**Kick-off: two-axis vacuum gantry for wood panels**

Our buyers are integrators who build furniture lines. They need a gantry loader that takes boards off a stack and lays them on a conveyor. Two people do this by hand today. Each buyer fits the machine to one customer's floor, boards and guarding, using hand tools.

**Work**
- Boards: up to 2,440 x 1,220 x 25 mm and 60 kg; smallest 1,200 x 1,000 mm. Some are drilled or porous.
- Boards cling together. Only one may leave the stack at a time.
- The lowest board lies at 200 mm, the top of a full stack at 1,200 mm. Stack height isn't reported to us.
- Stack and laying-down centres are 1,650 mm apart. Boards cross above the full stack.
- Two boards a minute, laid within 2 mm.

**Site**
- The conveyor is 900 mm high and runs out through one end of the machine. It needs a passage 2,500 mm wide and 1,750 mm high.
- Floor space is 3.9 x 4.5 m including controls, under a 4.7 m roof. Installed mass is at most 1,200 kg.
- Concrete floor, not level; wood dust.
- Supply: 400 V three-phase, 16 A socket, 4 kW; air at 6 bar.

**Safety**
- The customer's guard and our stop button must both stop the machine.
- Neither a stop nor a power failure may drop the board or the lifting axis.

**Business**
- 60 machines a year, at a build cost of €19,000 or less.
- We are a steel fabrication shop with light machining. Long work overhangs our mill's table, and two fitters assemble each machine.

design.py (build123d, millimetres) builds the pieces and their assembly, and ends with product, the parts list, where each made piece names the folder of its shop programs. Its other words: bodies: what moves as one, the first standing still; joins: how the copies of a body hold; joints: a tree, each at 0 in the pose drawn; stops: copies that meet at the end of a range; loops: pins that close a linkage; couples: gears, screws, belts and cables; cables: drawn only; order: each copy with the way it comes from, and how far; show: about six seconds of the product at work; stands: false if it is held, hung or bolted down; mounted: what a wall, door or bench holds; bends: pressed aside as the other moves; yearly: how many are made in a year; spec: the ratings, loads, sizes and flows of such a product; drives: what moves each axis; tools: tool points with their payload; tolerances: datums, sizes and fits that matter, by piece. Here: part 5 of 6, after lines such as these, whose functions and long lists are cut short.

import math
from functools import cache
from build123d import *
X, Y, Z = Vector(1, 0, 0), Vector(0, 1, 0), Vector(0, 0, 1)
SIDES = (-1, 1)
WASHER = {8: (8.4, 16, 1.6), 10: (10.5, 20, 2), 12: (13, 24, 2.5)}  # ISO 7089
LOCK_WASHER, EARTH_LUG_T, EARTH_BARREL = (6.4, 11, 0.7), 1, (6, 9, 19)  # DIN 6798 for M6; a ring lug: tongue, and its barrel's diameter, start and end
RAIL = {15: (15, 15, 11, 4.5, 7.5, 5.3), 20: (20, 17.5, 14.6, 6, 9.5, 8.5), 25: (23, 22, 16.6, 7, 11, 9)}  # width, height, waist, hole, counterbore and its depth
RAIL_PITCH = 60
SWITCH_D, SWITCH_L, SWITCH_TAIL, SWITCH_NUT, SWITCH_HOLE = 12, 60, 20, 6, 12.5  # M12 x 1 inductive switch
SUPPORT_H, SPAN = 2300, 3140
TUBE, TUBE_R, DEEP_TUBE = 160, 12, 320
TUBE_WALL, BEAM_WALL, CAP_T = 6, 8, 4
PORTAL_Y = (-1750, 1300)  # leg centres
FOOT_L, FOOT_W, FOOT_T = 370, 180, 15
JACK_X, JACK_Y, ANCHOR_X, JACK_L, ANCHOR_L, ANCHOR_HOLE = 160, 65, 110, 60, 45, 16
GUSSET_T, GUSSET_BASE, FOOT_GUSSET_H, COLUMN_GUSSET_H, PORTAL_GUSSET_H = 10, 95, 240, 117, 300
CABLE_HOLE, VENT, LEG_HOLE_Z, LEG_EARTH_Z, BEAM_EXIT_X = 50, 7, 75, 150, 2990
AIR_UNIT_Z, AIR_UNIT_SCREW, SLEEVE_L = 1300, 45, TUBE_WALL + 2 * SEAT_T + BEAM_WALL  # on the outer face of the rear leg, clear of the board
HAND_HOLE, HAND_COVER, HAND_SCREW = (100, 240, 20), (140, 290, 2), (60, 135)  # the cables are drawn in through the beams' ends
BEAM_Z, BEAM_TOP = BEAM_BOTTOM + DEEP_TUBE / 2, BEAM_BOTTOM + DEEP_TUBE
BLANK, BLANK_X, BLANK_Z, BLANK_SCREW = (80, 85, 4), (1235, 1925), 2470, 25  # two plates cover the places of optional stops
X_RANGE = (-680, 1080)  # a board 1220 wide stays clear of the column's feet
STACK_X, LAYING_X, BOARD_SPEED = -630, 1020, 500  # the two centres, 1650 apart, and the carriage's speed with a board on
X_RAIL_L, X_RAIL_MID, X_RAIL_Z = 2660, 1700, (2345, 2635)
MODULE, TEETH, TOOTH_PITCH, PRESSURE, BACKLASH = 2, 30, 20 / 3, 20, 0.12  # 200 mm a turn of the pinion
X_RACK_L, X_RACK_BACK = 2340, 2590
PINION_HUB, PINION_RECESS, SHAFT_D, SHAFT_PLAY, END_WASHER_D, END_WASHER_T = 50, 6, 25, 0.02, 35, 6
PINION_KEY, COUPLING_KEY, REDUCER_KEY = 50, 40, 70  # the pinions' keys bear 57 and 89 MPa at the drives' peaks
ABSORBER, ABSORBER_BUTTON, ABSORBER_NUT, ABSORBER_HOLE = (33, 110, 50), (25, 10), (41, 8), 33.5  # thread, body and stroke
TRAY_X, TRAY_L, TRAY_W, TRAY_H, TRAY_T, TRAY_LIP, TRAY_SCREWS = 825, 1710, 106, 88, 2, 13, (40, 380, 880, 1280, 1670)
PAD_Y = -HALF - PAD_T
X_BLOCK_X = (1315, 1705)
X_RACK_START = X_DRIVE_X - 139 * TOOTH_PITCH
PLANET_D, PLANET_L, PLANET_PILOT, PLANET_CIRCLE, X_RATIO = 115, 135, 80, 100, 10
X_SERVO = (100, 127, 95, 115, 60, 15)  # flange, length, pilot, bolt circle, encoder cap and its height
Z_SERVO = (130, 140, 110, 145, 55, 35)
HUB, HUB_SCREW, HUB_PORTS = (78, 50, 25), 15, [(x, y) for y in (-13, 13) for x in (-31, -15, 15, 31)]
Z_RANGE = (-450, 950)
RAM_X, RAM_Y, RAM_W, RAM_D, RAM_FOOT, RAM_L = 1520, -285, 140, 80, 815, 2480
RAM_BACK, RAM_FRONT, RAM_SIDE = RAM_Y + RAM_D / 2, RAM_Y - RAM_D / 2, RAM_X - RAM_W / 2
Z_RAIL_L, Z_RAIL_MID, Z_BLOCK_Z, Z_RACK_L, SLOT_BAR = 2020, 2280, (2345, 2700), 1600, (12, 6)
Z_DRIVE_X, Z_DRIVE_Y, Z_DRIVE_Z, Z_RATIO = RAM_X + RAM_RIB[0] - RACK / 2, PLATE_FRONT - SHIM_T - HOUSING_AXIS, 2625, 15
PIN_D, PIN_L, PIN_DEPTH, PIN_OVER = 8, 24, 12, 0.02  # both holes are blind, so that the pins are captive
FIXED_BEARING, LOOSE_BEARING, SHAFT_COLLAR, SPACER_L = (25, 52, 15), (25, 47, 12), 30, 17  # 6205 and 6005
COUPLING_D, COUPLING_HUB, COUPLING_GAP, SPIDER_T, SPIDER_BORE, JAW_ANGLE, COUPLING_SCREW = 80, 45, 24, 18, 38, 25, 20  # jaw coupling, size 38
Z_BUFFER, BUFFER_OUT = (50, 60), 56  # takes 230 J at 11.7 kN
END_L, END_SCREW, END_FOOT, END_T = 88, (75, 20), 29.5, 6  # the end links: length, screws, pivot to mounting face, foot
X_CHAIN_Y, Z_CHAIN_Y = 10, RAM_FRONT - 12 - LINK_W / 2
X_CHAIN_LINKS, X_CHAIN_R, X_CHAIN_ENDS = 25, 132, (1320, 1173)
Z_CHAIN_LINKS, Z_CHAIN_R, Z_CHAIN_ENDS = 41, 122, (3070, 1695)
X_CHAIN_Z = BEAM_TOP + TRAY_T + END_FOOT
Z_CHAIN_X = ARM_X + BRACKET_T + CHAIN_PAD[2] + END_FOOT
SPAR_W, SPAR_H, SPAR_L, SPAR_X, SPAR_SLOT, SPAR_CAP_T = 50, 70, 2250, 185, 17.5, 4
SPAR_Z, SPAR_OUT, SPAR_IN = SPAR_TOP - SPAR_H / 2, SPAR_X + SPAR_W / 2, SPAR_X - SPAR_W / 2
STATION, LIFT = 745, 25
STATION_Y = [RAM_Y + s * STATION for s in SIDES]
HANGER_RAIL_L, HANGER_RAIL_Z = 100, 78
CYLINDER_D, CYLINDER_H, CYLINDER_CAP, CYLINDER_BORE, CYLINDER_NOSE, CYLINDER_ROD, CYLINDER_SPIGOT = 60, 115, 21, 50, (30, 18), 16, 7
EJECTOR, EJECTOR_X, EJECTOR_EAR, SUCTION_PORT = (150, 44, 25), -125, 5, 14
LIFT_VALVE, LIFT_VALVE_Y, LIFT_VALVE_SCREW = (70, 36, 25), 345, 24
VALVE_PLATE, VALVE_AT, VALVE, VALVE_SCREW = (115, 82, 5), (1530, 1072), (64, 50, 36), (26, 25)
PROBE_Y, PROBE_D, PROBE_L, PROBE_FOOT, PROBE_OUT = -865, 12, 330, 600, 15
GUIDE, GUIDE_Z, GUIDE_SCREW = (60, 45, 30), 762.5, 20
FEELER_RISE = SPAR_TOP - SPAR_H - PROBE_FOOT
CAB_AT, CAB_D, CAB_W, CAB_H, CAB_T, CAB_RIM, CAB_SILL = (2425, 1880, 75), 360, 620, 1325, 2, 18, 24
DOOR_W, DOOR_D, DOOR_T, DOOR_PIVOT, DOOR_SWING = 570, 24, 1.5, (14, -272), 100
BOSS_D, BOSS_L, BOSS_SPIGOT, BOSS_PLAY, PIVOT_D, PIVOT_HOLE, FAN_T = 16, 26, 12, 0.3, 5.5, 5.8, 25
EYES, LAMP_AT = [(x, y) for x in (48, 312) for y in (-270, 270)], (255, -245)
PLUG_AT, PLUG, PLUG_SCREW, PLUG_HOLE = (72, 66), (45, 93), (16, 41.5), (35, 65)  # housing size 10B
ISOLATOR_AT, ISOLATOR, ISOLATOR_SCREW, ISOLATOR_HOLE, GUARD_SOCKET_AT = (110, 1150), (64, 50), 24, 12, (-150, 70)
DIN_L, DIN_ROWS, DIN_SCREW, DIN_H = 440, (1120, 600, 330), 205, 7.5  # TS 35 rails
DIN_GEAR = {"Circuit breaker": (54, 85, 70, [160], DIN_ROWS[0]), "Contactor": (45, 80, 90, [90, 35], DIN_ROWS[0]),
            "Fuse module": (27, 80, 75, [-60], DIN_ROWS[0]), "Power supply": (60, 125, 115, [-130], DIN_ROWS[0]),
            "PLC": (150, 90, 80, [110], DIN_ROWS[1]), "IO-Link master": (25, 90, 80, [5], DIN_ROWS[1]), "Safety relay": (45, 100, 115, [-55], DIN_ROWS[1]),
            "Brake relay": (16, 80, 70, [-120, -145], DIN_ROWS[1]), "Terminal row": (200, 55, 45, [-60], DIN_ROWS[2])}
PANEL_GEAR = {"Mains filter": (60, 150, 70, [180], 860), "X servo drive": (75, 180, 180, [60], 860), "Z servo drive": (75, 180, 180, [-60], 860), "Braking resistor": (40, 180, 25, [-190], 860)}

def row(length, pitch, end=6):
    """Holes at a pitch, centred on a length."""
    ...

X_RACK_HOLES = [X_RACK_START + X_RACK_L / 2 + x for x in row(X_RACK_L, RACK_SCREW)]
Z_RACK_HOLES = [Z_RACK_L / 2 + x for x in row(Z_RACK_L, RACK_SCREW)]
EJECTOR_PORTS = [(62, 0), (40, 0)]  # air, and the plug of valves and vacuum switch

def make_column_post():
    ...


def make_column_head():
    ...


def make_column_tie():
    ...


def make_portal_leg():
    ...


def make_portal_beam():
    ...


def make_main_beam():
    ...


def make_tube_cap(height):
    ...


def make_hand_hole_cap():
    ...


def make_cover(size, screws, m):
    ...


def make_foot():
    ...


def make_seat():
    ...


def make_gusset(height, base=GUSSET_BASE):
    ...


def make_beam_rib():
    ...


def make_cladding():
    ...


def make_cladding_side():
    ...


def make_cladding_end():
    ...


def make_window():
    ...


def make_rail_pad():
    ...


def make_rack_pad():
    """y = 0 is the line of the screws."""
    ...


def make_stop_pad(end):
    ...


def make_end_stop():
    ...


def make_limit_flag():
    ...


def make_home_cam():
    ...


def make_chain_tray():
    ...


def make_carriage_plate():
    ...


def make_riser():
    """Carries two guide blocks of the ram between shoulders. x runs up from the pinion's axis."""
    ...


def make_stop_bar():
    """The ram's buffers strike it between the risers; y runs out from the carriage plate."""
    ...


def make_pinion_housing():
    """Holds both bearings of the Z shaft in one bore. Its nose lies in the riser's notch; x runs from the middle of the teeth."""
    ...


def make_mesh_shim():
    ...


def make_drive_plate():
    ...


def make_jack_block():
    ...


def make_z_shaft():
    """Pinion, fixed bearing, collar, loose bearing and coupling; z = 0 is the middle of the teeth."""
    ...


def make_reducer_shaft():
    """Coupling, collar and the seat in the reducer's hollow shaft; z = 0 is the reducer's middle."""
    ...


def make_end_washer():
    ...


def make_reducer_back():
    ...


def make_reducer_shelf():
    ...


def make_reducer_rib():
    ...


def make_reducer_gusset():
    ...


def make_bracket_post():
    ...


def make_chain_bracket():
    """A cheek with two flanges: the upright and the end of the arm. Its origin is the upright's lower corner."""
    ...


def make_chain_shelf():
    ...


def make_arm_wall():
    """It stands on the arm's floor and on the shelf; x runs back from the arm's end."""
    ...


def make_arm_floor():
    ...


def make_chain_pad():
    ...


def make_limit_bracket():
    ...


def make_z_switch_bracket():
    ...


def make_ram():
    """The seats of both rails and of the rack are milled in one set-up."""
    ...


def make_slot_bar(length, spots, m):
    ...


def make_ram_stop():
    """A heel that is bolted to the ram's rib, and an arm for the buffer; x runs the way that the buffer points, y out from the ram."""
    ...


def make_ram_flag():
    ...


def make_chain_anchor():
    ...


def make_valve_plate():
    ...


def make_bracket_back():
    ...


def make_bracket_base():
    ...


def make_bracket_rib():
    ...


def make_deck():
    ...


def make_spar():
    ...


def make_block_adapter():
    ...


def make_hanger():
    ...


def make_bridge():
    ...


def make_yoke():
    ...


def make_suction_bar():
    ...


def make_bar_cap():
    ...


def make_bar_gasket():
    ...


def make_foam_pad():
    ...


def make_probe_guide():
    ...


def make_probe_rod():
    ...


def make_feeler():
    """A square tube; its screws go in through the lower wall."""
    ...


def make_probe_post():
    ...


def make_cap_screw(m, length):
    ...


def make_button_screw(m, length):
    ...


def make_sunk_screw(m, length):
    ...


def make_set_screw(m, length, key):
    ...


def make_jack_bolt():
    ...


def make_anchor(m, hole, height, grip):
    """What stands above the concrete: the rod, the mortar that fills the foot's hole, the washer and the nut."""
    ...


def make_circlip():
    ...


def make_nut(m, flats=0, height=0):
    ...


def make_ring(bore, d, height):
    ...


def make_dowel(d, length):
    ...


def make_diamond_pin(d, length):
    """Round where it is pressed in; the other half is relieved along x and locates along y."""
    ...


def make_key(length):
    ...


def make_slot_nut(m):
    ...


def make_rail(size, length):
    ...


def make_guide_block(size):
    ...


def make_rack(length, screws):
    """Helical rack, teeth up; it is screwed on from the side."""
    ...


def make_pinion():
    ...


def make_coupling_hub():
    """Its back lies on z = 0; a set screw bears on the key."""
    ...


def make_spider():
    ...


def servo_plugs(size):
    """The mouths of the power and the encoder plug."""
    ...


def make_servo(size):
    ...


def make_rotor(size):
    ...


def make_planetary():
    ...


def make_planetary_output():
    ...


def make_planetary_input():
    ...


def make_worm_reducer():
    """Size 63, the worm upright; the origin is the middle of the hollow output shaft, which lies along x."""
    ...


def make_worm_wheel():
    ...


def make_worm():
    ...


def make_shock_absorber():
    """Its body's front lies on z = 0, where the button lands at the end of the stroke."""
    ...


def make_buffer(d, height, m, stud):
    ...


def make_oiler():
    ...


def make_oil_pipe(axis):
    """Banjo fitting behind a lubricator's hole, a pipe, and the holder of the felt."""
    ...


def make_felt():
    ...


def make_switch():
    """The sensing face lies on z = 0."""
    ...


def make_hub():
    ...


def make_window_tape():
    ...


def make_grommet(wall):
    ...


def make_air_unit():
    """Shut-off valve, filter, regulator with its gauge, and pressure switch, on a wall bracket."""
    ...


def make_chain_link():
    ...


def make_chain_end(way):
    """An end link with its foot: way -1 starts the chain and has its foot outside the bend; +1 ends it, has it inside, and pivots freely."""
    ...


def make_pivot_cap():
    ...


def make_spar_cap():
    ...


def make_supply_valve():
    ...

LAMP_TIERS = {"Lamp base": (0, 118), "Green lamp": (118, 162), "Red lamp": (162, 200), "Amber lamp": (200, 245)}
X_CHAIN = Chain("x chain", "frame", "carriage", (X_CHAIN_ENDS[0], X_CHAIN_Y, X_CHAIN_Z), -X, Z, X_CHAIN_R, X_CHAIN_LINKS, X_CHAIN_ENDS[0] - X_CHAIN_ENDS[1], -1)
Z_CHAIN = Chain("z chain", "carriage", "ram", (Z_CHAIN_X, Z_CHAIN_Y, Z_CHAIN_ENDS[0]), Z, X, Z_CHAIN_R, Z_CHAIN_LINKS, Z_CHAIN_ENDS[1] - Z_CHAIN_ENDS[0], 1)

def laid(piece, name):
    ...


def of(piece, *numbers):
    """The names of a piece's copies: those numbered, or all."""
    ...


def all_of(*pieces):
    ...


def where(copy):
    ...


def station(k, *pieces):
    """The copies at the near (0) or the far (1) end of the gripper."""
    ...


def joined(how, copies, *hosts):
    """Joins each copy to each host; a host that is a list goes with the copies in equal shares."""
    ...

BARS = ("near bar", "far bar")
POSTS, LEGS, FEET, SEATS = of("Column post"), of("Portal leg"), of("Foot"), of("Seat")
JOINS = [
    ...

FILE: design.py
    # Dowels and diamond pins are set with retaining compound. Round dowels are m6 in H7, the bearings' seats are k5, ribbed caps come oversize; these are drawn at their nominal size
    *joined("press", of("Seat dowel"), SEATS[:2]), *joined("press", of("Riser dowel"), of("Riser")), *joined("press", of("Diamond pin"), of("Riser")), *joined("press", all_of("Bearing inner ring", "Fixed bearing inner ring"), "Z shaft-1"),
    ["Seat sleeve-1", SEATS[1], "press"], *joined("press", of("Spar cap"), of("Spar")), *joined("press", of("Feeler plug"), "Feeler-1"),
    *[[copy, f"DIN rail-{DIN_ROWS.index(z) + 1}", "snap"] for name, (*_, z) in DIN_GEAR.items() for copy in of(name)], ["Circlip-1", "Pinion housing-1", "snap"],
]


# ======== Joints ========

def axis_of(copy, local=Z):
    return (where(copy) * Pos(local)).position - where(copy).position


def spindle(name, copy, on="carriage"):
    return {"name": name, "type": "hinge", "on": on, "moves": name, "at": where(copy).position, "axis": axis_of(copy)}


# The two stations are also set by hand, 700 to 2100 apart: they slide in the spars' slots, as do valves and feeler, and their screws clamp them; here they are fixed
JOINTS = [
    {"name": "x", "type": "slide", "on": "frame", "moves": "carriage", "at": [RAM_X, PAD_Y - RAIL[25][1] / 2, X_RAIL_Z[1]], "axis": X, "range": X_RANGE},
    {"name": "z", "type": "slide", "on": "carriage", "moves": "ram", "at": [RAM_X, RAM_BACK + RAIL[20][1] / 2, sum(Z_BLOCK_Z) / 2], "axis": Z, "range": Z_RANGE},
    *[{"name": bar, "type": "slide", "on": "ram", "moves": bar, "at": [RAM_X, y, SPAR_Z], "axis": Z, "range": [0, LIFT]} for bar, y in zip(BARS, STATION_Y)],
    {"name": "feeler", "type": "slide", "on": "ram", "moves": "feeler", "at": [RAM_X - SPAR_OUT - PROBE_OUT, PROBE_Y, GUIDE_Z], "axis": Z, "range": [0, FEELER_RISE], "holds_by": "load"},
    spindle("x pinion", "X pinion-1"), spindle("x rotor", "X rotor-1"), spindle("z pinion", "Z shaft-1"), spindle("z rotor", "Z rotor-1"),
    {"name": "door", "type": "hinge", "on": "frame", "moves": "door", "at": where("Door pivot-1").position, "axis": Z, "range": [0, DOOR_SWING], "holds_by": "hand"},
    {**spindle("latch", "Latch handle-1", "door"), "holds_by": ["Latch handle-1", "Latch-1"]},
    *X_CHAIN.joints(), *Z_CHAIN.joints(),
]
DEGREES_A_MM = 360 / (TEETH * TOOTH_PITCH)
COUPLES = [
    {"follows": "x pinion", "drive": "x", "ratio": DEGREES_A_MM, "between": ["X pinion-1", "X rack-1"]},
    {"follows": "x rotor", "drive": "x pinion", "ratio": X_RATIO, "between": ["X reducer input-1", "X reducer output-1"], "unit": True},
    {"follows": "z pinion", "drive": "z", "ratio": -DEGREES_A_MM, "between": ["Z pinion-1", "Z rack-1"]},
    {"follows": "z rotor", "drive": "z pinion", "ratio": Z_RATIO, "between": ["Z reducer worm-1", "Z reducer wheel-1"], "unit": True},
]
# X: 3.2 N m x 10 x 0.94 on a pinion of 31.8 radius. Z: 4.8 N m x 15 x 0.83; its drive limits the peak to what the worm wheel bears. Bars: 6 bar on the rod side.
DRIVES = [
    {"joint": "x", "by": ["X servo-1", "X rotor-1"], "rated": 940, "peak": 2800, "speed": 1000, "brake": False},
    {"joint": "z", "by": ["Z servo-1", "Z rotor-1"], "rated": 1870, "peak": 4400, "speed": 667, "brake": True},
    *[{"joint": bar, "by": [f"Cylinder barrel-{k + 1}", f"Cylinder rod-{k + 1}"], "rated": 1000, "peak": 1050, "speed": 100} for k, bar in enumerate(BARS)],
]


# ======== Cables and tubes ========

def way(body, d, corners, bend=4):
    """Points and directions along straight runs whose corners are rounded to so many diameters."""
    corners = [Vector(c) for c in corners]
    runs = [b - a for a, b in zip(corners, corners[1:])]
    points = [[body, corners[0], runs[0].normalized()]]
    for k, (corner, u, v) in enumerate(zip(corners[1:], runs, runs[1:])):
        room = min(u.length * (0.9 if k == 0 else 0.49), v.length * (0.9 if k == len(runs) - 2 else 0.49))
        back = min(max(bend * d * math.tan(math.radians(u.get_angle(v)) / 2), 2 * d), room)
        points += [[body, corner - u.normalized() * back, u.normalized()], [body, corner + v.normalized() * back, v.normalized()]]
    return points + [[body, corners[-1], runs[-1].normalized()]]


def beside(corners, offset):
    """The same runs for a cable that lies at an offset in the bundle."""
    corners, offset = [Vector(c) for c in corners], Vector(offset)
    runs = [(b - a).normalized() for a, b in zip(corners, corners[1:])]
    points = [corners[0] + offset]
    for corner, u, v in zip(corners[1:], runs, runs[1:]):
        mitre = (u + v).normalized()
        points.append(corner + offset - u * (offset.dot(mitre) / u.dot(mitre)))
        offset -= mitre * (2 * offset.dot(mitre))
    return points + [corners[-1] + offset]


def spot(copy, *local):
    return (where(copy) * Pos(*local)).position


def port(hub, k):
    return spot(("Sensor box-1", "Signal hub-1")[hub - 1], *HUB_PORTS[k], HUB[2] + 12)


def into_port(hub, k, z):
    return [(port(hub, k).X, port(hub, k).Y, z), port(hub, k)]


def tail(k, out=0):
    return spot(f"Proximity switch-{k}", 0, 0, SWITCH_L + SWITCH_TAIL + out)


def cable(d, finish, *parts):
    return {"d": d, "finish": finish, "through": [point for part in parts for point in part]}


def lead(body, d, corners, finish="black rubber"):
    return cable(d, finish, way(body, d, corners, 12))


ORANGE, LIME, EARTH, CONTROL, DATA = "#d9622b plastic", "#3fa868 plastic", "green-yellow plastic", "#2a4fb0 plastic", "#8a8a8a plastic"
HOOD = spot("Plug hood-1", 0, -PLUG[1] / 2, 51)
FLOOR_RUN, FAR_LEG, TRAY_RUN, UPPER_RUN = 21, PORTAL_Y[1], BEAM_TOP + 14, X_CHAIN_Z + 2 * X_CHAIN_R
TRUNK = [HOOD, (HOOD.X, HOOD.Y, FLOOR_RUN), (2690, 1335, FLOOR_RUN), (2925, 1215, FLOOR_RUN), (2925, 1440, FLOOR_RUN), (3040, 1470, FLOOR_RUN + 15), (SPAN, 1470, LEG_HOLE_Z),
         (SPAN, FAR_LEG, LEG_HOLE_Z), (SPAN, FAR_LEG, SUPPORT_H - DEEP_TUBE / 2), (SPAN, 0, SUPPORT_H - DEEP_TUBE / 2), (SPAN, 0, BEAM_Z), (BEAM_EXIT_X, X_CHAIN_Y, BEAM_Z),
         (BEAM_EXIT_X, X_CHAIN_Y, BEAM_TOP + 58), (BEAM_EXIT_X - 130, X_CHAIN_Y, BEAM_TOP + 45)]
CELL_OF = [(u, v, 0) for v in (-6.5, 6.5) for u in (-13, 0, 13)]  # places in the bundle
X_OUT, Z_IN, Z_OUT = X_CHAIN_ENDS[1] + END_L, Z_CHAIN_ENDS[0] - END_L, Z_CHAIN_ENDS[1] - END_L
Z_DOWN = Z_CHAIN_X + 2 * Z_CHAIN_R

def to_carriage(d, lane, trunk, corners):
    """Through the frame, along the tray, through the X chain and on."""
    y = X_CHAIN_Y + lane
    tray = [(TRAY_X + TRAY_L + 100, y, TRAY_RUN), (X_CHAIN_ENDS[0] + 260, y, TRAY_RUN), (X_CHAIN_ENDS[0] + 140, y, X_CHAIN_Z), (X_CHAIN_ENDS[0] + 40, y, X_CHAIN_Z)]
    return way("frame", d, trunk + tray) + X_CHAIN.lane(lane) + way("carriage", d, [(X_OUT - 50, y, UPPER_RUN), *corners])


def to_x_servo(d, finish, cell, lane, plug):
    x, mouth = 1318 + lane, spot("X servo-1", *servo_plugs(X_SERVO)[plug])
    over = mouth.Z + 55 + 20 * plug
    return cable(d, finish, to_carriage(d, lane, beside(TRUNK, CELL_OF[cell]), [(x, X_CHAIN_Y + lane, UPPER_RUN), (x, -250, UPPER_RUN), (x, -235, over + 40), (mouth.X, mouth.Y, over), mouth]))


def to_z_servo(d, finish, cell, lane, plug):
    x, z, mouth = 1400 + 14 * plug, 2760 + 14 * plug, spot("Z servo-1", *servo_plugs(Z_SERVO)[plug])
    return cable(d, finish, to_carriage(d, lane, beside(TRUNK, CELL_OF[cell]), [(x, X_CHAIN_Y + lane, UPPER_RUN), (x, -140, 2860), (x, -140, z), (1760, -140, z),
                                                                                   (mouth.X, mouth.Y + 50 + 14 * plug, z + 40), mouth + Y * (50 + 14 * plug), mouth]))


def to_ram(d, lane, corners):
    y = Z_CHAIN_Y + lane
    return Z_CHAIN.lane(lane) + way("ram", d, [(Z_DOWN, y, Z_CHAIN_ENDS[1]), (Z_DOWN, y, Z_OUT - 60), *corners])


def gripper_lines(k):
    """The tubes and leads of one station."""
    s, bar, valve, y = SIDES[k], BARS[k], f"Lift valve-{k + 1}", STATION_Y[k]
    top, supply = s, spot("Supply valve-1", -16 * s, -VALVE[1] / 2 - 20, VALVE[2] / 2)
    inlet, outlet = (spot(valve, 0, top * v, LIFT_VALVE[2] + 14) for v in (9, -9))
    air, plug = (spot(f"Ejector-{k + 1}", *p, EJECTOR[2] + 6) for p in EJECTOR_PORTS)
    around_ram = [(1604, -335, 925), (1604, -335, 828), (1604, -545, 828)] if s < 0 else [(1606, -342, 945), (1606, -310, 828), (1604, -30, 828)]
    lines = [lead("ram", 8, [supply, supply - Z * 50, *around_ram, inlet - X * 55, inlet]),
             cable(8, "black rubber", way("ram", 8, [outlet, outlet - X * 70, (1500, y - s * 260, 770)]), way(bar, 8, [air + Vector(0, -s * 110, 5), air - Y * s * 60, air - Y * s * 6])),
             cable(5, "black rubber", way("ram", 5, [*into_port(2, 3 * k, 885)[::-1], (1625, RAM_Y + s * 240, 860), (1470, y - s * 280, 775)]), way(bar, 5, [plug + Vector(0, -s * 110, 5), plug - Y * s * 60, plug - Y * s * 6])),
             lead("ram", 4, [*into_port(2, 4 + 3 * k, 875)[::-1], (1655, RAM_Y + s * 215, 850), spot(valve, LIFT_VALVE[0] / 2 + 25, top * 50, 13), spot(valve, LIFT_VALVE[0] / 2 + 25, top * 14, 13)])]
    for u, z in ((11, CYLINDER_H - CYLINDER_CAP / 2), (-11, CYLINDER_CAP / 2)):
        start, end = spot(valve, u, top * (LIFT_VALVE[1] / 2 + 14), LIFT_VALVE[2] / 2), spot(f"Cylinder head-{k + 1}", 0, CYLINDER_D / 2 + 12, z)
        loop = (42, 112)[k] + u / 2
        lines.append(lead("ram", 6, [start, start + Z * loop, (1590, start.Y + s * 70, start.Z + loop), (1560, y - s * 190, 775), (end.X, y - s * 100, 812), end - Y * s * 30, end]))
    return lines


def terminal(name, u, v, k=1):
    return spot(f"{name}-{k}", u, v, (DIN_GEAR | PANEL_GEAR)[name][2] - (12 if name in DIN_GEAR else 0))


def wire(d, a, b, depth, finish="black rubber", last=()):
    """From one unit's terminals forward, across the cabinet and back to the other's."""
    x = CAB_AT[0] + depth
    return lead("frame", d, [a, (x, a.Y, a.Z), *last, b] if last else [a, (x, a.Y, a.Z), (x, b.Y, b.Z), b], finish)


def to_door(d, a, copy, back, k):
    """The door's loom hangs in a loop beside the pivots."""
    b, hinge = spot(copy, 0, 0, -back), LOOM + Z * 8 * k
    return cable(d, DATA, way("frame", d, [a, (hinge.X + 105, a.Y, a.Z), hinge + Vector(105, 0, 520), hinge + Vector(80, 0, 620)]),
                 way("door", d, [hinge + Vector(45, 25, 800), hinge + Vector(75, 40, 900), b + X * 30, b]))


def earth(k):
    return spot(f"Earth lug-{k}", EARTH_BARREL[2] - 1, 0, EARTH_BARREL[0] / 2)


def to_plug(d, a, k, finish):
    b = spot("Plug base-1", 0, 24 - 8 * k, -12)
    return wire(d, a, b, 72 + 10 * (k % 2), finish, [(b.X, b.Y + 120 - 12 * k, b.Z + 150), b + Y * (120 - 12 * k)])


AIR_OUT, VALVE_IN = spot("Air unit-1", 55, 0, 40), spot("Supply valve-1", -15, VALVE[1] / 2 + 25, VALVE[2] / 2)
AIR_RISER, LOOM = beside(TRUNK, CELL_OF[5])[6:], Vector(CAB_AT) - Y * 215
ISOLATOR_IN, ISOLATOR_OUT = (spot("Main switch-1", 0, v, ISOLATOR[1]) for v in (-18, 18))
# Supply. 400 V three-phase, 16 A: inlet, main switch, breaker, filter, two contactors in series, both drives. 24 V, 10 A: the power supply and its fuse module, for PLC, IO-Link master,
#   safety relay, both drives' control boards, touch panel, lamp, fan, the Z brake (1 A), sensor box and hub. Air, 6 bar: the air unit on the rear leg.
# Earth: from the inlet to the shell and the terminal row; from there to panel, door and gantry frame, and in the motor cables to the motors.
# X motor: X drive, orange 4 x 1.5; its encoder: green cable. Z motor and brake: Z drive and brake relays, orange 4 x 1.5 + 2 x 0.75; its encoder: black cable.
# The brake's 24 V runs through two relays in series. The Z drive's brake output works the first, so the brake opens only while that drive holds the load, and shuts when it trips.
#   The safety relay's delayed contact works the second.
# Home, slow-down and limit switches: each on a core of its own, through the passive sensor box and the black signal cable to the terminal row; the limits go on to the drives, the others to the PLC.
# Feeler switch, supply valve, lift valves, ejectors and their vacuum switches: the hub on the gripper. Its IO-Link line runs through the sensor box to a port of the master.
# The stop button, and the cell's gate or light curtain at the guard socket, open both channels of the safety relay. Its quick contacts make the drives ramp down; 0.3 s later its delayed contacts
#   open both safe-torque-off channels of each drive and drop both contactors and the second brake relay, whose mirror contacts it reads before a reset. The vacuum stays on, also without power.
CABLES = [
    to_x_servo(10, ORANGE, 0, 3, 0), to_x_servo(7, LIME, 1, -6, 1), to_z_servo(11, ORANGE, 3, 23, 0), to_z_servo(7, "black rubber", 4, 13, 1),
    cable(9, "black rubber", to_carriage(9, -15, beside(TRUNK, CELL_OF[2]), [(1380, X_CHAIN_Y - 15, UPPER_RUN), (1380, -30, 2850), *into_port(1, 7, 2850)])),
    cable(12, LIME, to_carriage(12, -25.5, [AIR_OUT, AIR_OUT - X * 45, AIR_OUT - Vector(45, 0, 300), (AIR_RISER[0].X, AIR_RISER[0].Y, 300), *AIR_RISER],
                                          [(Z_CHAIN_X + 28, X_CHAIN_Y - 25.5, UPPER_RUN), (Z_CHAIN_X + 28, -150, UPPER_RUN), (Z_CHAIN_X, Z_CHAIN_Y + 12, UPPER_RUN - 10), (Z_CHAIN_X, Z_CHAIN_Y + 12, Z_IN + 50)]),
          to_ram(12, 12, [(1585, -360, 1400), (1598, -350, 1200), (VALVE_IN.X, VALVE_IN.Y, 1175), VALVE_IN])),
    cable(8, "black rubber", way("carriage", 8, [*into_port(1, 0, 2870)[::-1], (1385, -185, 2870), (1385, -245, 2870), (1340, -250, 2880), (1338, -255, 2935), (1335, -340, 2935), (Z_CHAIN_X, Z_CHAIN_Y - 12, 2935), (Z_CHAIN_X, Z_CHAIN_Y - 12, Z_IN + 50)]),
          to_ram(8, -12, [(1602, -345, 1350), (1615, -325, 1050), *into_port(2, 1, 930)])),
    lead("carriage", 4, [tail(1), tail(1, 25), (1432, -200, 2370), (1432, -200, 2680), (1385, -189, 2815), *into_port(1, 1, 2815)]),
    *[lead("carriage", 4, [tail(2 + k), tail(2 + k, 30 + 8 * k), (1420, -110, 2805 + 8 * k), *into_port(1, 6 - k, 2805 + 8 * k)]) for k in (0, 1)],
    *[lead("carriage", 4, [tail(4 + k), tail(4 + k, 20), tail(4 + k, 20) + Z * 50, (1372 + 6 * k, -222, 2730), (1372 + 6 * k, -189, 2790 + 8 * k), *into_port(1, 3 - k, 2790 + 8 * k)]) for k in (0, 1)],
    lead("carriage", 4, [tail(7), tail(7, 25), (tail(7, 25).X, tail(7).Y, 2790), (tail(7, 25).X, -140, 2790), (1440, -140, 2790), (1340, -163, 2830), *into_port(1, 4, 2830)]),
    lead("ram", 4, [tail(6), tail(6, 25), (1370, -720, 825), (1620, -560, 835), *into_port(2, 5, 895)]),
    lead("ram", 4, [spot("Supply valve-1", VALVE[0] / 2 + 11, 12, 15), spot("Supply valve-1", VALVE[0] / 2 + 42, 12, 15), *into_port(2, 2, 960)]),
    *gripper_lines(0), *gripper_lines(1),
    lead("frame", 10, [ISOLATOR_IN, ISOLATOR_IN - Y * 50, (CAB_AT[0] + 64, ISOLATOR_IN.Y - 50, ISOLATOR_IN.Z - 200), spot("Mains inlet-1", 0, 0, 64 - CAB_D), spot("Mains inlet-1", 0, 0, -25)]),
    lead("frame", 8, [ISOLATOR_OUT, (ISOLATOR_OUT.X, terminal("Circuit breaker", 0, 34).Y, ISOLATOR_OUT.Z), terminal("Circuit breaker", 0, 34) - X * 60, terminal("Circuit breaker", 0, 34)]),
    wire(8, terminal("Circuit breaker", -12, -34), terminal("Mains filter", 0, 55), 175), wire(6, terminal("Circuit breaker", 12, -34), terminal("Power supply", 0, 50), 155),
    wire(8, terminal("Mains filter", 0, -55), terminal("Contactor", 0, 32), 90), wire(8, terminal("Contactor", 0, -32), terminal("Contactor", 0, 32, 2), 175),
    wire(8, terminal("Contactor", 10, -32, 2), terminal("X servo drive", 0, 70), 78), wire(8, terminal("Contactor", -10, -32, 2), terminal("Z servo drive", 0, 70), 78),
    wire(6, terminal("Z servo drive", -20, 20), terminal("Braking resistor", 0, 60), 90), wire(5, terminal("Power supply", 0, -50), terminal("Fuse module", 0, 32), 165, CONTROL),
    wire(5, terminal("Fuse module", -6, -32), terminal("Terminal row", -80, 23), 112, CONTROL), wire(5, terminal("Fuse module", 6, -32), terminal("PLC", 40, 36), 102, CONTROL),
    wire(5, terminal("Terminal row", 60, 23), terminal("PLC", 50, -36), 195, CONTROL), wire(4, terminal("Terminal row", 20, 23), terminal("Safety relay", 0, -40), 170, CONTROL),
    # Each drive: 24 V and its limit switches from the terminal row; quick stop and safe torque off from the safety relay
    *[wire(5, terminal("Terminal row", -20 + 12 * k, 23), terminal(f"{axis} servo drive", 0, -45), 100, CONTROL) for k, axis in enumerate("ZX")],
    *[wire(5, terminal("Safety relay", -6 + 12 * k, 40), terminal(f"{axis} servo drive", 20, 40), 88, CONTROL) for k, axis in enumerate("ZX")],
    # Coils and mirror contacts, the guard, and the stop signal to the PLC
    *[wire(4, terminal("Safety relay", 18 - 5 * k, 30), terminal("Contactor", 15, 32, k + 1), 107, CONTROL) for k in (0, 1)],
    wire(4, terminal("Safety relay", -17, 40), terminal("Brake relay", 4, 32, 2), 170, CONTROL), wire(4, terminal("Safety relay", 15, -40), terminal("PLC", -68, -36), 170, CONTROL),
    wire(5, terminal("Safety relay", -15, -40), spot("Guard socket-1", 0, 0, -25), 160, CONTROL),
    # The brake: the first relay's coil from the Z drive, and 24 V through both contacts to the plug
    wire(4, terminal("Z servo drive", -25, -30), terminal("Brake relay", 4, 32), 100, CONTROL), wire(4, terminal("Terminal row", -50, 23), terminal("Brake relay", 0, -32), 205, CONTROL),
    wire(4, terminal("Brake relay", -4, 32), terminal("Brake relay", -4, 32, 2), 220, CONTROL),
    wire(4, terminal("PLC", -55, 36), terminal("IO-Link master", 0, 36), 205, DATA), wire(4, terminal("IO-Link master", 0, -36), terminal("Terminal row", 40, 23), 185, DATA),
    wire(5, terminal("PLC", -20, 36), terminal("X servo drive", 20, -20), 96, DATA), wire(5, terminal("X servo drive", -20, 0), terminal("Z servo drive", 20, 0), 96, DATA),
    wire(5, spot("Mains inlet-1", 0, 12, -25), earth(1), 265, EARTH), wire(5, earth(1), terminal("Terminal row", 40, -23), 235, EARTH), wire(5, terminal("Terminal row", 90, -23), earth(2), 225, EARTH),
    cable(5, EARTH, way("frame", 5, [terminal("Terminal row", 90, 23), terminal("Terminal row", 90, 23) - X * 150, LOOM + Vector(70, 0, 520)]), way("door", 5, [earth(4) + Vector(25, 10, -90), earth(4) - Z * 30, earth(4)])),
    lead("frame", 6, [*beside(TRUNK, CELL_OF[5])[:5], earth(3) + Vector(30, 70, -60), earth(3) + X * 30, earth(3)]),  # the frame's earth
    *[to_plug(d, terminal(unit_name, u, v), k, finish) for k, (d, unit_name, u, v, finish) in enumerate([(10, "X servo drive", 15, -70, ORANGE), (7, "X servo drive", -15, -70, LIME),
      (10, "Z servo drive", 15, -70, ORANGE), (7, "Z servo drive", -15, -70, "black rubber"), (9, "Terminal row", 0, -23, "black rubber"), (5, "Terminal row", 70, -23, EARTH)])], to_plug(4, terminal("Brake relay", 0, -32, 2), 6, CONTROL),
    wire(4, terminal("PLC", 20, 36), spot("Lamp base-1", 0, 0, -22), 70, last=[(CAB_AT[0] + 70, CAB_AT[1] + LAMP_AT[1] + 30, CAB_AT[2] + CAB_H - 70), spot("Lamp base-1", 0, 0, -60)]),
    wire(4, terminal("Fuse module", 8, 32), spot("Fan-1", 0, 60, FAN_T / 2), 145, last=[spot("Fan-1", 0, 100, 80), spot("Fan-1", 0, 100, FAN_T / 2)]),
    to_door(5, terminal("Safety relay", -10, 30), "Emergency stop-1", 55, 0), to_door(5, terminal("PLC", 60, 36), "Touch panel-1", 34, 1),
    *[to_door(4, terminal("PLC", -60 + 12 * k, -36), f"{colour} button-1", 55, 2 + k) for k, colour in enumerate(("Red", "Amber", "Green"))],
]


# ======== Order of assembly ========

def put(copies, way, travel=100):
    return [{"put": of(copies) if isinstance(copies, str) else copies, "from": way, "travel": travel}]


def fit(copies, travel=60, local=Z):
    """Each copy comes along one of its own axes; those that come the same way go in together."""
    ways = {}
    for copy in of(copies) if isinstance(copies, str) else copies:
        ways.setdefault(tuple(round(v, 3) + 0.0 for v in axis_of(copy, local)), []).append(copy)
    return [step for way, together in ways.items() for step in put(together, way, travel)]


def via(copies, *moves):
    return [{"put": copies, "path": moves}]


def group(name, *steps):
    return [{"group": name, "steps": [step for part in steps for step in part]}]


def chain_steps(axis, start_screws, end_screws):
    """The links are sprung over each other's pins"""
    links = all_of(f"{axis} chain link", f"{axis} chain end")
    laying = [{"put": [link, *of(f"{axis} pivot cap", 2 * k + 1, 2 * k + 2)], "in_place": "opened"} for k, link in enumerate(links)]
    return [*put(f"{axis} chain start", Z, 120), *fit(start_screws, 20), *laying, *fit(end_screws, 20)]


def switch_steps(*numbers):
    return [*fit(of("Proximity switch", *numbers), 70), *fit(of("Switch nut", *[2 * n for n in numbers]), 60), *fit(of("Switch nut", *[2 * n - 1 for n in numbers]), 32)]


def earth_steps(k, travel=40):
    return [step for copy in (f"Earth lock washer-{k}", f"Earth lug-{k}", f"Earth screw-{k}" if k < 4 else "Earth nut-2") for step in fit([copy], travel)]


def station_steps(k):
    here, n = lambda *pieces: station(k, *pieces), k + 1
    steps = []
    for j in (2 * k + 1, 2 * k + 2):
        out = axis_of(f"Block adapter-{j}")
        steps += [*group(f"block {j}", put(of("Hanger block", j), out), put(of("Block adapter", j), -out), put(of("Hanger block screw")[4 * j - 4:4 * j], -out, 30)),
                  *put([f"@block {j}"], out), *put(of("Adapter screw")[4 * j - 4:4 * j], out, 30),
                  *group(f"hanger {j}", put(of("Hanger", j), Z), put(of("Hanger rail", j), -out), put(of("Hanger rail screw")[2 * j - 2:2 * j], -out, 20), put(of("Hanger buffer", 2 * j - 1, 2 * j), -Z, 20)),
                  *put([f"@hanger {j}"], Z, 200)]
    return [*steps,
            *group(f"bar {n}", put(here("Suction bar"), Z), put(here("Bar slot nut"), X, 900), fit(here("Bar gasket")), fit(here("Bar cap")), fit(here("Bar cap screw")), put(here("Foam pad"), -Z),
                   put(here("Ejector seal"), Z), put(here("Ejector"), Z), put(here("Ejector screw"), Z), put(here("Yoke"), Z), put(here("Yoke screw"), Z)),
            *put([f"@bar {n}"], -Z), *put(here("Hanger screw"), Z, 30),
            *group(f"bridge {n}", put(here("Bridge"), Z), put(here("Cylinder barrel", "Cylinder nose", "Cylinder head", "Cylinder rod"), Z, 150), put(here("Cylinder nut"), -Z, 150)),
            *put([f"@bridge {n}"], Z, 150), *fit(here("Bridge screw"), 25)]


GUSSETS = of("Foot gusset")
LOW_NUTS = [nut for nut in of("Cabinet nut") if axis_of(nut).Y > 0.5 and where(nut).position.Z < CAB_AT[2] + CAB_H / 2]  # they go in over the door's ledge
ORDER = [
    *group("column", put(POSTS, Z), put("Column head", X, 200), put("Column tie", X, 200), put("Post cap", Z), put(FEET[:2], -Z), fit(GUSSETS[:4], 100, X), put(SEATS[:1], Z), fit("Column gusset", 100, X)),
    *put(["@column"], Z),
    *group("portal", put("Portal beam", Z), fit(["Beam cap-1", "Hand-hole cap-1"]), put(LEGS, -Z), put(FEET[2:], -Z), fit(GUSSETS[4:], 100, X), put(SEATS[1:2], Z), fit("Portal gusset", 100, X)),
    *put(["@portal"], Z),
    *put("Jack nut", Z, 20), *put("Jack bolt", Z, 70),
    *group("beam", put("Main beam", Z), fit(["Beam cap-2", "Hand-hole cap-2"]), put(SEATS[2:], -Z), fit("Beam rib", 100, X), put(all_of("Rail pad", "Rack pad", "Left stop pad", "Right stop pad"), -Y)),
    *put("Seat sleeve", Z), *put(["@beam"], Z), *fit("X rail"), *fit("X rail screw"), *put("X rack", -Y), *fit("X rack screw"),
    # The dowel holes are reamed through both seats once the frame stands level and bolted
    *put("Seat bolt", Z), *put("Seat nut", -Z, 30), *put("Seat dowel", Z), *put("Floor anchor", Z, 30), *earth_steps(3),
    *fit(["Tube grommet-1", "Beam grommet-1"]), *via(of("Tube grommet", 2), Z * 120, Y * 200), *fit("Hand-hole cover"), *fit("Cover screw"),
    *[step for k in (1, 0) for step in via(of("X block", k + 1, k + 3), X * (X_RAIL_MID - X_RAIL_L / 2 - X_BLOCK_X[k] - 50), Y * -100)],
    *put(all_of("Chain tray", "Limit flag"), Z), *put("Home cam", -Z), *fit("Blanking plate"), *fit("Beam screw", 20),
    # The master rail is screwed down first; the other one as the finished carriage is run along it
    *group("z unit", put("Ram", Y), put(all_of("Rail slot bar", "Ram slot nut"), Z, RAM_L), fit("Z rack"), put("Ram stop", Y), fit(all_of("Z rack screw", "Ram stop screw")),
           fit("Z rail"), fit("Z rail screw"), put("Z block", Z, 1000), fit("Z buffer", 30), fit("Ram flag"), fit(all_of("Ram flag screw", "Spare screw")),
           group("z pinion", group("z shaft", put("Z shaft", X), put(all_of("Fixed bearing inner ring", "Fixed bearing outer ring"), -X), put(all_of("Bearing inner ring", "Bearing outer ring"), X)),
                 put(["@z shaft"], X), put("Pinion housing", X, 220), put("Circlip", -X), put(of("Shaft spacer", 1), -X), put(of("Pinion key", 2), -Y), put("Z pinion", -X),
                 put(of("End washer", 2), -X), put(of("End screw", 2), -X)),
           group("plate", put("Carriage plate", Y), group("riser", put(of("Riser", 2), Y), fit("Z oil pipe", 20), put(of("Felt", 2), Z, 20), put(["Riser dowel-2", "Diamond pin-2"], Y)), put(["@riser"], -Y),
                 group("left riser", put(of("Riser", 1), Y), put(["Riser dowel-1", "Diamond pin-1"], Y)), put(["@left riser"], -Y), fit("Riser screw"), fit("Stop bar"), fit("Stop bar screw"),
                 put("Mesh shim", -Y), put(["@z pinion"], -Y), fit("Housing screw"), put("Limit bracket", Y), put("Z switch bracket", -Y), fit("Switch bracket screw, thread lock", 20),
                 switch_steps(1, 4, 5, 7), fit("X oil pipe", 20), put(of("Felt", 1), -X, 20)),
           put(["@plate"], Y, 200), fit("Z block screw", 80), switch_steps(2, 3)),
    *put(["@z unit"], -Y, 400), *fit("X block screw", 30),
    # The shock absorbers cover the stops' screws, so they go in last
    *put("End stop", -Y), *fit("Stop washer"), *fit("Stop screw"),
    *fit("Shock absorber", 120), *fit(of("Absorber nut", 1, 3), 80), *fit(of("Absorber nut", 2, 4), 95),
    *group("x drive", put(all_of("X reducer", "X reducer output", "X reducer input"), -Y), put("Drive plate", Y), fit("Planetary screw"), put(of("Pinion key", 1), Z, 20), put("X pinion", Y),
           put(of("End washer", 1), Y), put(of("End screw", 1), Y)),
    *via(["@x drive"], Z * -7, Y * -300), *fit("Drive washer", 200), *fit("Drive screw", 200), *fit("Jack block"), *fit("Jack block screw"), *fit("Mesh screw", 35),
    *put(all_of("X servo", "X rotor"), -Y), *fit("X servo screw"), *fit("Lubricator"),
    *group("reducer seat", put("Reducer shelf", Z), put("Reducer back", -Z), put("Reducer gusset", -Z), put("Reducer rib", -Z)), *put(["@reducer seat"], -Y, 200), *fit(of("Reducer screw")[:4], 30),
    *put(of("Shaft spacer", 2), X), *put(of("Coupling key", 1), -Y), *put(of("Coupling hub", 1), X), *fit(of("Coupling screw", 1)), *put("Coupling spider", X),
    *group("z drive", put(all_of("Z reducer", "Z reducer wheel", "Z reducer worm"), X), group("reducer shaft", put("Reducer shaft", X), put(["Reducer key-1", "Coupling key-2"], -Y), put(of("Coupling hub", 2), -X), fit(of("Coupling screw", 2))),
           put(["@reducer shaft"], -X, 150), put(of("End washer", 3), X), put(of("End screw", 3), X)),
    *put(["@z drive"], X, 150), *fit(of("Reducer screw")[4:], 30),
    *put(all_of("Z servo", "Z rotor"), Z), *fit("Z servo screw"),
    *group("post", put("Bracket post", -Y), put("Sensor box", Z), fit(of("Hub screw", 1, 2))), *put(["@post"], -X),
    *group("bracket", put("Chain bracket", X), put("Chain pad", X), put("Chain shelf", X), put("Arm floor", X), put("Arm wall", Z)), *put(["@bracket"], -X, 200), *fit("Post screw", 85),
    *[step for k in (1, 2) for step in group(f"foot {k}", put(of("Bracket base", k), Z), put(of("Bracket back", k), Z), put(of("Bracket rib", 2 * k - 1, 2 * k), Z)) + put([f"@foot {k}"], -Z)],
    *put("Chain anchor", -Y), *fit("Ram screw", 20), *fit("Valve plate"), *fit("Valve plate screw"), *fit("Supply valve"), *fit("Valve screw"),
    *group("gripper", put("Spar", Z), put(all_of("Spar slot nut", "Deck slot nut"), Y, SPAR_L), fit("Spar cap"), put("Deck", Z), fit("Deck screw"), put("Signal hub", Z), fit(of("Hub screw", 3, 4)),
           fit("Lift valve"), fit("Lift valve screw"), station_steps(0), station_steps(1),
           fit("Probe guide"), fit("Guide bush", 70), fit("Guide screw"), put("Probe post", -X), fit("Probe post screw"), switch_steps(6),
           group("feeler", put("Feeler", Z), put("Probe rod", Z), fit("Feeler screw"), fit("Feeler plug")), put(["@feeler"], -Z, 250), put("Collar", Z, 170), fit("Collar screw", 10)),
    *put(["@gripper"], -Z, 200), *fit("Ram foot screw"),
    *[step for piece in ("Foot bracket washer", "Foot bracket screw, thread lock") for k, s in enumerate(SIDES) for step in via(station(k, piece), Z * 100, Y * 200 * s)],
    *chain_steps("X", "Tray chain screw", of("Chain screw", 1, 2)), *chain_steps("Z", of("Chain screw", 3, 4), of("Chain screw", 5, 6)),
    *fit("Air unit"), *fit("Air unit screw", 20), *group("cladding", put("Cladding", X), put("Cladding side", X), put("Cladding end", X), put("Window tape", X), put("Window", X)), *via(["@cladding"], X * -15, Z * 12, X * -100), *fit("Cladding screw"),
    *group("cabinet", put("Cabinet shell", Z), put(all_of("Pivot jamb", "Latch jamb"), Z, CAB_H), put("Latch keeper", Z, CAB_H), fit("Panel boss"),
           group("floor", put("Cabinet floor", Z), put(["Pivot boss-1", "Door ledge-1"], Z), put("Cabinet foot", -Z), put("Cabinet sole", -Z)), put(["@floor"], -Z),
           group("roof", put("Cabinet roof", Z), put(["Pivot boss-2", "Door ledge-2"], -Z)), put(["@roof"], Z),
           fit("Eye bolt"), fit("Eye nut", 20), put(all_of(*LAMP_TIERS), Z), via(of("Lamp nut"), Z * -60, Y * 60, X * -300), fit("Fan"), fit("Fan guard"), fit("Filter mat"), fit("Filter grille"), put("Plug base", -Y), fit("Mains inlet"),
           fit("Guard socket"), fit(of("Button nut", 5)), fit(all_of("Main switch", "Main switch handle")), fit(all_of("Fan screw", "Cabinet screw")),
           fit([nut for nut in of("Cabinet nut") if nut not in LOW_NUTS], 80), via(LOW_NUTS, Y * 80, Z * 60, X * -300), put("Plug hood", -Y),
           group("panel", put("Mounting panel", -X), fit(all_of("DIN rail", *PANEL_GEAR)), earth_steps(2), fit(of("Earth nut", 1)),
                 fit("Gear screw", 200), fit(all_of(*DIN_GEAR))), put(["@panel"], -X, 400), fit("Panel screw"), earth_steps(1, 400),
           group("door", put("Door", -X), fit("Earth stud"), fit("Door seal"), put(all_of("Touch panel", "Touch panel glass"), -X), fit("Touch panel nut"), fit("Legend plate"),
                 fit(all_of("Red button", "Amber button", "Green button", "Emergency stop")), fit(of("Button nut")[:4]),
                 put(all_of("Latch", "Latch handle"), -X), fit("Latch nut"), put("Latch tongue", X), fit("Latch screw"), earth_steps(4)),
           put(["@door"], -X), fit("Door pivot", 120)),
    *put(["@cabinet"], Z), *put("Cabinet anchor", Z, 30),
]



def moves(*poses, step=60):
    steps, now, board = [], (0, 0), 0
    for pose in poses:
        if isinstance(pose, dict):
            board = pose.get("near bar", board)  # a raised bar holds a board
            steps.append({"move": pose, "seconds": 0.25})
            continue
        count = math.ceil(max(abs(b - a) for a, b in zip(now, pose)) / step)
        speeds = (BOARD_SPEED if board else DRIVES[0]["speed"], DRIVES[1]["speed"])
        seconds = max(abs(b - a) / speed for a, b, speed in zip(now, pose, speeds)) / count
        for k in range(1, count + 1):
            x, z = (a + (b - a) * k / count for a, b in zip(now, pose))
            steps.append({"move": {"x": x, "z": z, **X_CHAIN.pose(x), **Z_CHAIN.pose(z)}, "seconds": seconds, "steady": True})
        now = pose
    return steps


if __name__ == "__main__":
    assembly = Compound(children=[
        *laid(make_foot(), "Foot"),  # Foot
        *laid(make_column_post(), "Column post"),  # Column post
        *laid(make_tube_cap(TUBE), "Post cap"),  # Post cap
        *laid(make_column_head(), "Column head"),  # Column head
        *laid(make_column_tie(), "Column tie"),  # Column tie
        *laid(make_portal_leg(), "Portal leg"),  # Portal leg
        *laid(make_portal_beam(), "Portal beam"),  # Portal beam
        *laid(make_main_beam(), "Main beam"),  # Main beam
        *laid(make_tube_cap(DEEP_TUBE), "Beam cap"),  # Beam cap
        *laid(make_hand_hole_cap(), "Hand-hole cap"),  # Hand-hole cap
        *laid(make_cover(HAND_COVER, HAND_SCREW, 5), "Hand-hole cover"),  # Hand-hole cover
        *laid(make_cover(BLANK, (BLANK_SCREW, BLANK_SCREW), 6), "Blanking plate"),  # Blanking plate
        *laid(make_seat(), "Seat"),  # Seat
        *laid(make_gusset(FOOT_GUSSET_H), "Foot gusset"),  # Foot gusset
        *laid(make_gusset(COLUMN_GUSSET_H), "Column gusset"),  # Column gusset
        *laid(make_gusset(PORTAL_GUSSET_H), "Portal gusset"),  # Portal gusset
        *laid(make_beam_rib(), "Beam rib"),  # Beam rib
        *laid(make_rail_pad(), "Rail pad"),  # Rail pad
        *laid(make_rack_pad(), "Rack pad"),  # Rack pad
        *laid(make_stop_pad(0), "Left stop pad"),  # Left stop pad
        *laid(make_stop_pad(1), "Right stop pad"),  # Right stop pad
        *laid(make_end_stop(), "End stop"),  # End stop
        *laid(make_cladding(), "Cladding"),  # Cladding
        *laid(make_cladding_side(), "Cladding side"),  # Cladding side
        *laid(make_cladding_end(), "Cladding end"),  # Cladding end
        *laid(make_window(), "Window"),  # Window
        *laid(make_window_tape(), "Window tape"),  # Window tape
        *laid(make_shock_absorber(), "Shock absorber"),  # Shock absorber
        *laid(make_nut(ABSORBER[0], *ABSORBER_NUT), "Absorber nut"),  # Absorber nut
        *laid(make_limit_flag(), "Limit flag"),  # Limit flag
        *laid(make_home_cam(), "Home cam"),  # Home cam
        *laid(make_chain_tray(), "Chain tray"),  # Chain tray
        *laid(make_jack_bolt(), "Jack bolt"),  # Jack bolt
        *laid(make_nut(12), "Jack nut"),  # Jack nut
        *laid(make_anchor(12, ANCHOR_HOLE, ANCHOR_L, FOOT_T), "Floor anchor"),  # Floor anchor
        *laid(make_cap_screw(12, 45), "Seat bolt"),  # Seat bolt
        *laid(make_nut(12), "Seat nut"),  # Seat nut
        *laid(make_dowel(10, 30), "Seat dowel"),  # Seat dowel
        *laid(make_button_screw(6, 10), "Cladding screw"),  # Cladding screw
        *laid(make_button_screw(5, 8), "Cover screw"),  # Cover screw
        *laid(make_air_unit(), "Air unit"),  # Air unit
        *laid(make_button_screw(6, 10), "Air unit screw"),  # Air unit screw
        *laid(make_grommet(TUBE_WALL), "Tube grommet"),  # Tube grommet
        *laid(make_ring(CABLE_HOLE - 5, CABLE_HOLE + 1, SLEEVE_L), "Seat sleeve"),  # Seat sleeve
        *laid(make_grommet(BEAM_WALL), "Beam grommet"),  # Beam grommet
        *laid(make_rail(25, X_RAIL_L), "X rail"),  # X rail
        *laid(make_cap_screw(6, 20), "X rail screw"),  # X rail screw
        *laid(make_guide_block(25), "X block"),  # X block
        *laid(make_rack(X_RACK_L, [x - X_RACK_START for x in X_RACK_HOLES]), "X rack"),  # X rack
        *laid(make_cap_screw(6, 25), "X rack screw"),  # X rack screw
        *laid(make_ring(*WASHER[10]), "Stop washer"),  # Stop washer
        *laid(make_cap_screw(10, 25), "Stop screw"),  # Stop screw
        *laid(make_button_screw(6, 10), "Beam screw"),  # Beam screw
        *laid(make_carriage_plate(), "Carriage plate"),  # Carriage plate
        *laid(make_riser(), "Riser"),  # Riser
        *laid(make_stop_bar(), "Stop bar"),  # Stop bar
        *laid(make_pinion_housing(), "Pinion housing"),  # Pinion housing
        *laid(make_mesh_shim(), "Mesh shim"),  # Mesh shim
        *laid(make_drive_plate(), "Drive plate"),  # Drive plate
        *laid(make_jack_block(), "Jack block"),  # Jack block
        *laid(make_z_shaft(), "Z shaft"),  # Z shaft
        *laid(make_reducer_shaft(), "Reducer shaft"),  # Reducer shaft
        *laid(make_end_washer(), "End washer"),  # End washer
        *laid(make_reducer_back(), "Reducer back"),  # Reducer back
        *laid(make_reducer_shelf(), "Reducer shelf"),  # Reducer shelf
        *laid(make_reducer_rib(), "Reducer rib"),  # Reducer rib
        *laid(make_reducer_gusset(), "Reducer gusset"),  # Reducer gusset
        *laid(make_chain_shelf(), "Chain shelf"),  # Chain shelf
        *laid(make_chain_pad(), "Chain pad"),  # Chain pad
        *laid(make_bracket_post(), "Bracket post"),  # Bracket post
        *laid(make_chain_bracket(), "Chain bracket"),  # Chain bracket
        *laid(make_arm_wall(), "Arm wall"),  # Arm wall
        *laid(make_arm_floor(), "Arm floor"),  # Arm floor
        *laid(make_limit_bracket(), "Limit bracket"),  # Limit bracket
        *laid(make_z_switch_bracket(), "Z switch bracket"),  # Z switch bracket
        *laid(make_cap_screw(8, 20), "X block screw"),  # X block screw
        *laid(make_cap_screw(8, 25), "Riser screw"),  # Riser screw
        *laid(make_dowel(PIN_D, PIN_L), "Riser dowel"),  # Riser dowel
        *laid(make_diamond_pin(PIN_D, PIN_L), "Diamond pin"),  # Diamond pin
        *laid(make_guide_block(20), "Z block"),  # Z block
        *laid(make_cap_screw(5, 40), "Z block screw"),  # Z block screw
        *laid(make_cap_screw(8, 25), "Stop bar screw"),  # Stop bar screw
        *laid(make_cap_screw(8, 40), "Housing screw"),  # Housing screw
        *laid(make_buffer(*Z_BUFFER, 8, 20), "Z buffer"),  # Z buffer
        *laid(make_ring(*WASHER[8]), "Drive washer"),  # Drive washer
        *laid(make_cap_screw(8, 35), "Drive screw"),  # Drive screw
        *laid(make_cap_screw(8, 20), "Planetary screw"),  # Planetary screw
        *laid(make_planetary(), "X reducer"),  # X reducer
        *laid(make_planetary_output(), "X reducer output"),  # X reducer output
        *laid(make_planetary_input(), "X reducer input"),  # X reducer input
        *laid(make_servo(X_SERVO), "X servo"),  # X servo
        *laid(make_rotor(X_SERVO), "X rotor"),  # X rotor
        *laid(make_cap_screw(8, 25), "X servo screw"),  # X servo screw
        *laid(make_pinion(), "X pinion"),  # X pinion
        *laid(make_pinion(), "Z pinion"),  # Z pinion
        *laid(make_key(PINION_KEY), "Pinion key"),  # Pinion key
        *laid(make_key(COUPLING_KEY), "Coupling key"),  # Coupling key
        *laid(make_coupling_hub(), "Coupling hub"),  # Coupling hub
        *laid(make_spider(), "Coupling spider"),  # Coupling spider
        *laid(make_set_screw(8, COUPLING_SCREW, 4), "Coupling screw"),  # Coupling screw
        *laid(make_ring(SHAFT_D, SHAFT_COLLAR, SPACER_L), "Shaft spacer"),  # Shaft spacer
        *laid(make_circlip(), "Circlip"),  # Circlip
        *laid(make_ring(FIXED_BEARING[0], 33.6, FIXED_BEARING[2]), "Fixed bearing inner ring"),  # Fixed bearing inner ring
        *laid(make_ring(34.2, *FIXED_BEARING[1:]), "Fixed bearing outer ring"),  # Fixed bearing outer ring
        *laid(make_key(REDUCER_KEY), "Reducer key"),  # Reducer key
        *laid(make_sunk_screw(6, 20), "End screw"),  # End screw
        *laid(make_ring(LOOSE_BEARING[0], 32, LOOSE_BEARING[2]), "Bearing inner ring"),  # Bearing inner ring
        *laid(make_ring(32.6, *LOOSE_BEARING[1:]), "Bearing outer ring"),  # Bearing outer ring
        *laid(make_worm_reducer(), "Z reducer"),  # Z reducer
        *laid(make_worm_wheel(), "Z reducer wheel"),  # Z reducer wheel
        *laid(make_worm(), "Z reducer worm"),  # Z reducer worm

        *laid(make_servo(Z_SERVO), "Z servo"),  # Z servo
        *laid(make_rotor(Z_SERVO), "Z rotor"),  # Z rotor
        *laid(make_cap_screw(8, 35), "Z servo screw"),  # Z servo screw
        *laid(make_cap_screw(8, 25), "Reducer screw"),  # Reducer screw
        *laid(make_cap_screw(6, 35), "Jack block screw"),  # Jack block screw
        *laid(make_set_screw(8, 30, 4), "Mesh screw"),  # Mesh screw
        *laid(make_oiler(), "Lubricator"),  # Lubricator
        *laid(make_oil_pipe("X"), "X oil pipe"),  # X oil pipe
        *laid(make_oil_pipe("Z"), "Z oil pipe"),  # Z oil pipe
        *laid(make_felt(), "Felt"),  # Felt
        *laid(make_cap_screw(6, 80), "Post screw"),  # Post screw
        *laid(make_button_screw(6, 16), "Switch bracket screw, thread lock"),  # Switch bracket screw, thread lock
        *laid(make_switch(), "Proximity switch"),  # Proximity switch
        *laid(make_nut(SWITCH_D, 18, SWITCH_NUT), "Switch nut"),  # Switch nut
        *laid(make_hub(), "Sensor box"),  # Sensor box
        *laid(make_hub(), "Signal hub"),  # Signal hub
        *laid(make_cap_screw(5, 35), "Hub screw"),  # Hub screw
        *laid(make_chain_end(-1), "X chain start"),  # X chain start
        *laid(make_chain_link(), "X chain link"),  # X chain link
        *laid(make_chain_end(1), "X chain end"),  # X chain end
        *laid(make_pivot_cap(), "X pivot cap"),  # X pivot cap
        *laid(make_chain_end(-1), "Z chain start"),  # Z chain start
        *laid(make_chain_link(), "Z chain link"),  # Z chain link
        *laid(make_chain_end(1), "Z chain end"),  # Z chain end
        *laid(make_pivot_cap(), "Z pivot cap"),  # Z pivot cap
        *laid(make_button_screw(6, 16), "Tray chain screw"),  # Tray chain screw
        *laid(make_button_screw(6, 12), "Chain screw"),  # Chain screw
        *laid(make_ram(), "Ram"),  # Ram
        *laid(make_slot_bar(Z_RAIL_L, row(Z_RAIL_L, RAIL_PITCH), 5), "Rail slot bar"),  # Rail slot bar
        *laid(make_ram_stop(), "Ram stop"),  # Ram stop
        *laid(make_ram_flag(), "Ram flag"),  # Ram flag
        *laid(make_chain_anchor(), "Chain anchor"),  # Chain anchor
        *laid(make_valve_plate(), "Valve plate"),  # Valve plate
        *laid(make_bracket_base(), "Bracket base"),  # Bracket base
        *laid(make_bracket_back(), "Bracket back"),  # Bracket back
        *laid(make_bracket_rib(), "Bracket rib"),  # Bracket rib
        *laid(make_rail(20, Z_RAIL_L), "Z rail"),  # Z rail
        *laid(make_cap_screw(5, 20), "Z rail screw"),  # Z rail screw
        *laid(make_rack(Z_RACK_L, Z_RACK_HOLES), "Z rack"),  # Z rack
        *laid(make_cap_screw(6, 30), "Z rack screw"),  # Z rack screw
        *laid(make_cap_screw(8, 35), "Ram stop screw"),  # Ram stop screw
        *laid(make_cap_screw(8, 35), "Ram foot screw"),  # Ram foot screw
        *laid(make_button_screw(6, 10), "Spare screw"),  # Spare screw
        *laid(make_button_screw(6, 14), "Ram flag screw"),  # Ram flag screw
        *laid(make_button_screw(6, 16), "Valve plate screw"),  # Valve plate screw
        *laid(make_button_screw(6, 16), "Ram screw"),  # Ram screw
        *laid(make_slot_nut(6), "Ram slot nut"),  # Ram slot nut
        *laid(make_supply_valve(), "Supply valve"),  # Supply valve
        *laid(make_cap_screw(4, 40), "Valve screw"),  # Valve screw
        *laid(make_ring(*WASHER[8]), "Foot bracket washer"),  # Foot bracket washer
        *laid(make_cap_screw(8, 16), "Foot bracket screw, thread lock"),  # Foot bracket screw, thread lock
        *laid(make_deck(), "Deck"),  # Deck
        *laid(make_spar(), "Spar"),  # Spar
        *laid(make_block_adapter(), "Block adapter"),  # Block adapter
        *laid(make_hanger(), "Hanger"),  # Hanger
        *laid(make_bridge(), "Bridge"),  # Bridge
        *laid(make_yoke(), "Yoke"),  # Yoke
        *laid(make_suction_bar(), "Suction bar"),  # Suction bar
        *laid(make_bar_cap(), "Bar cap"),  # Bar cap
        *laid(make_bar_gasket(), "Bar gasket"),  # Bar gasket
        *laid(make_foam_pad(), "Foam pad"),  # Foam pad
        *laid(make_probe_guide(), "Probe guide"),  # Probe guide
        *laid(make_probe_rod(), "Probe rod"),  # Probe rod
        *laid(make_feeler(), "Feeler"),  # Feeler
        *laid(make_probe_post(), "Probe post"),  # Probe post
        *laid(make_spar_cap(), "Spar cap"),  # Spar cap
        *laid(make_cap_screw(8, 20), "Deck screw"),  # Deck screw
        *laid(make_slot_nut(8), "Deck slot nut"),  # Deck slot nut
        *laid(make_cap_screw(6, 20), "Adapter screw"),  # Adapter screw
        *laid(make_sunk_screw(5, 16), "Hanger block screw"),  # Hanger block screw
        *laid(make_guide_block(15), "Hanger block"),  # Hanger block
        *laid(make_rail(15, HANGER_RAIL_L), "Hanger rail"),  # Hanger rail
        *laid(make_cap_screw(4, 14), "Hanger rail screw"),  # Hanger rail screw
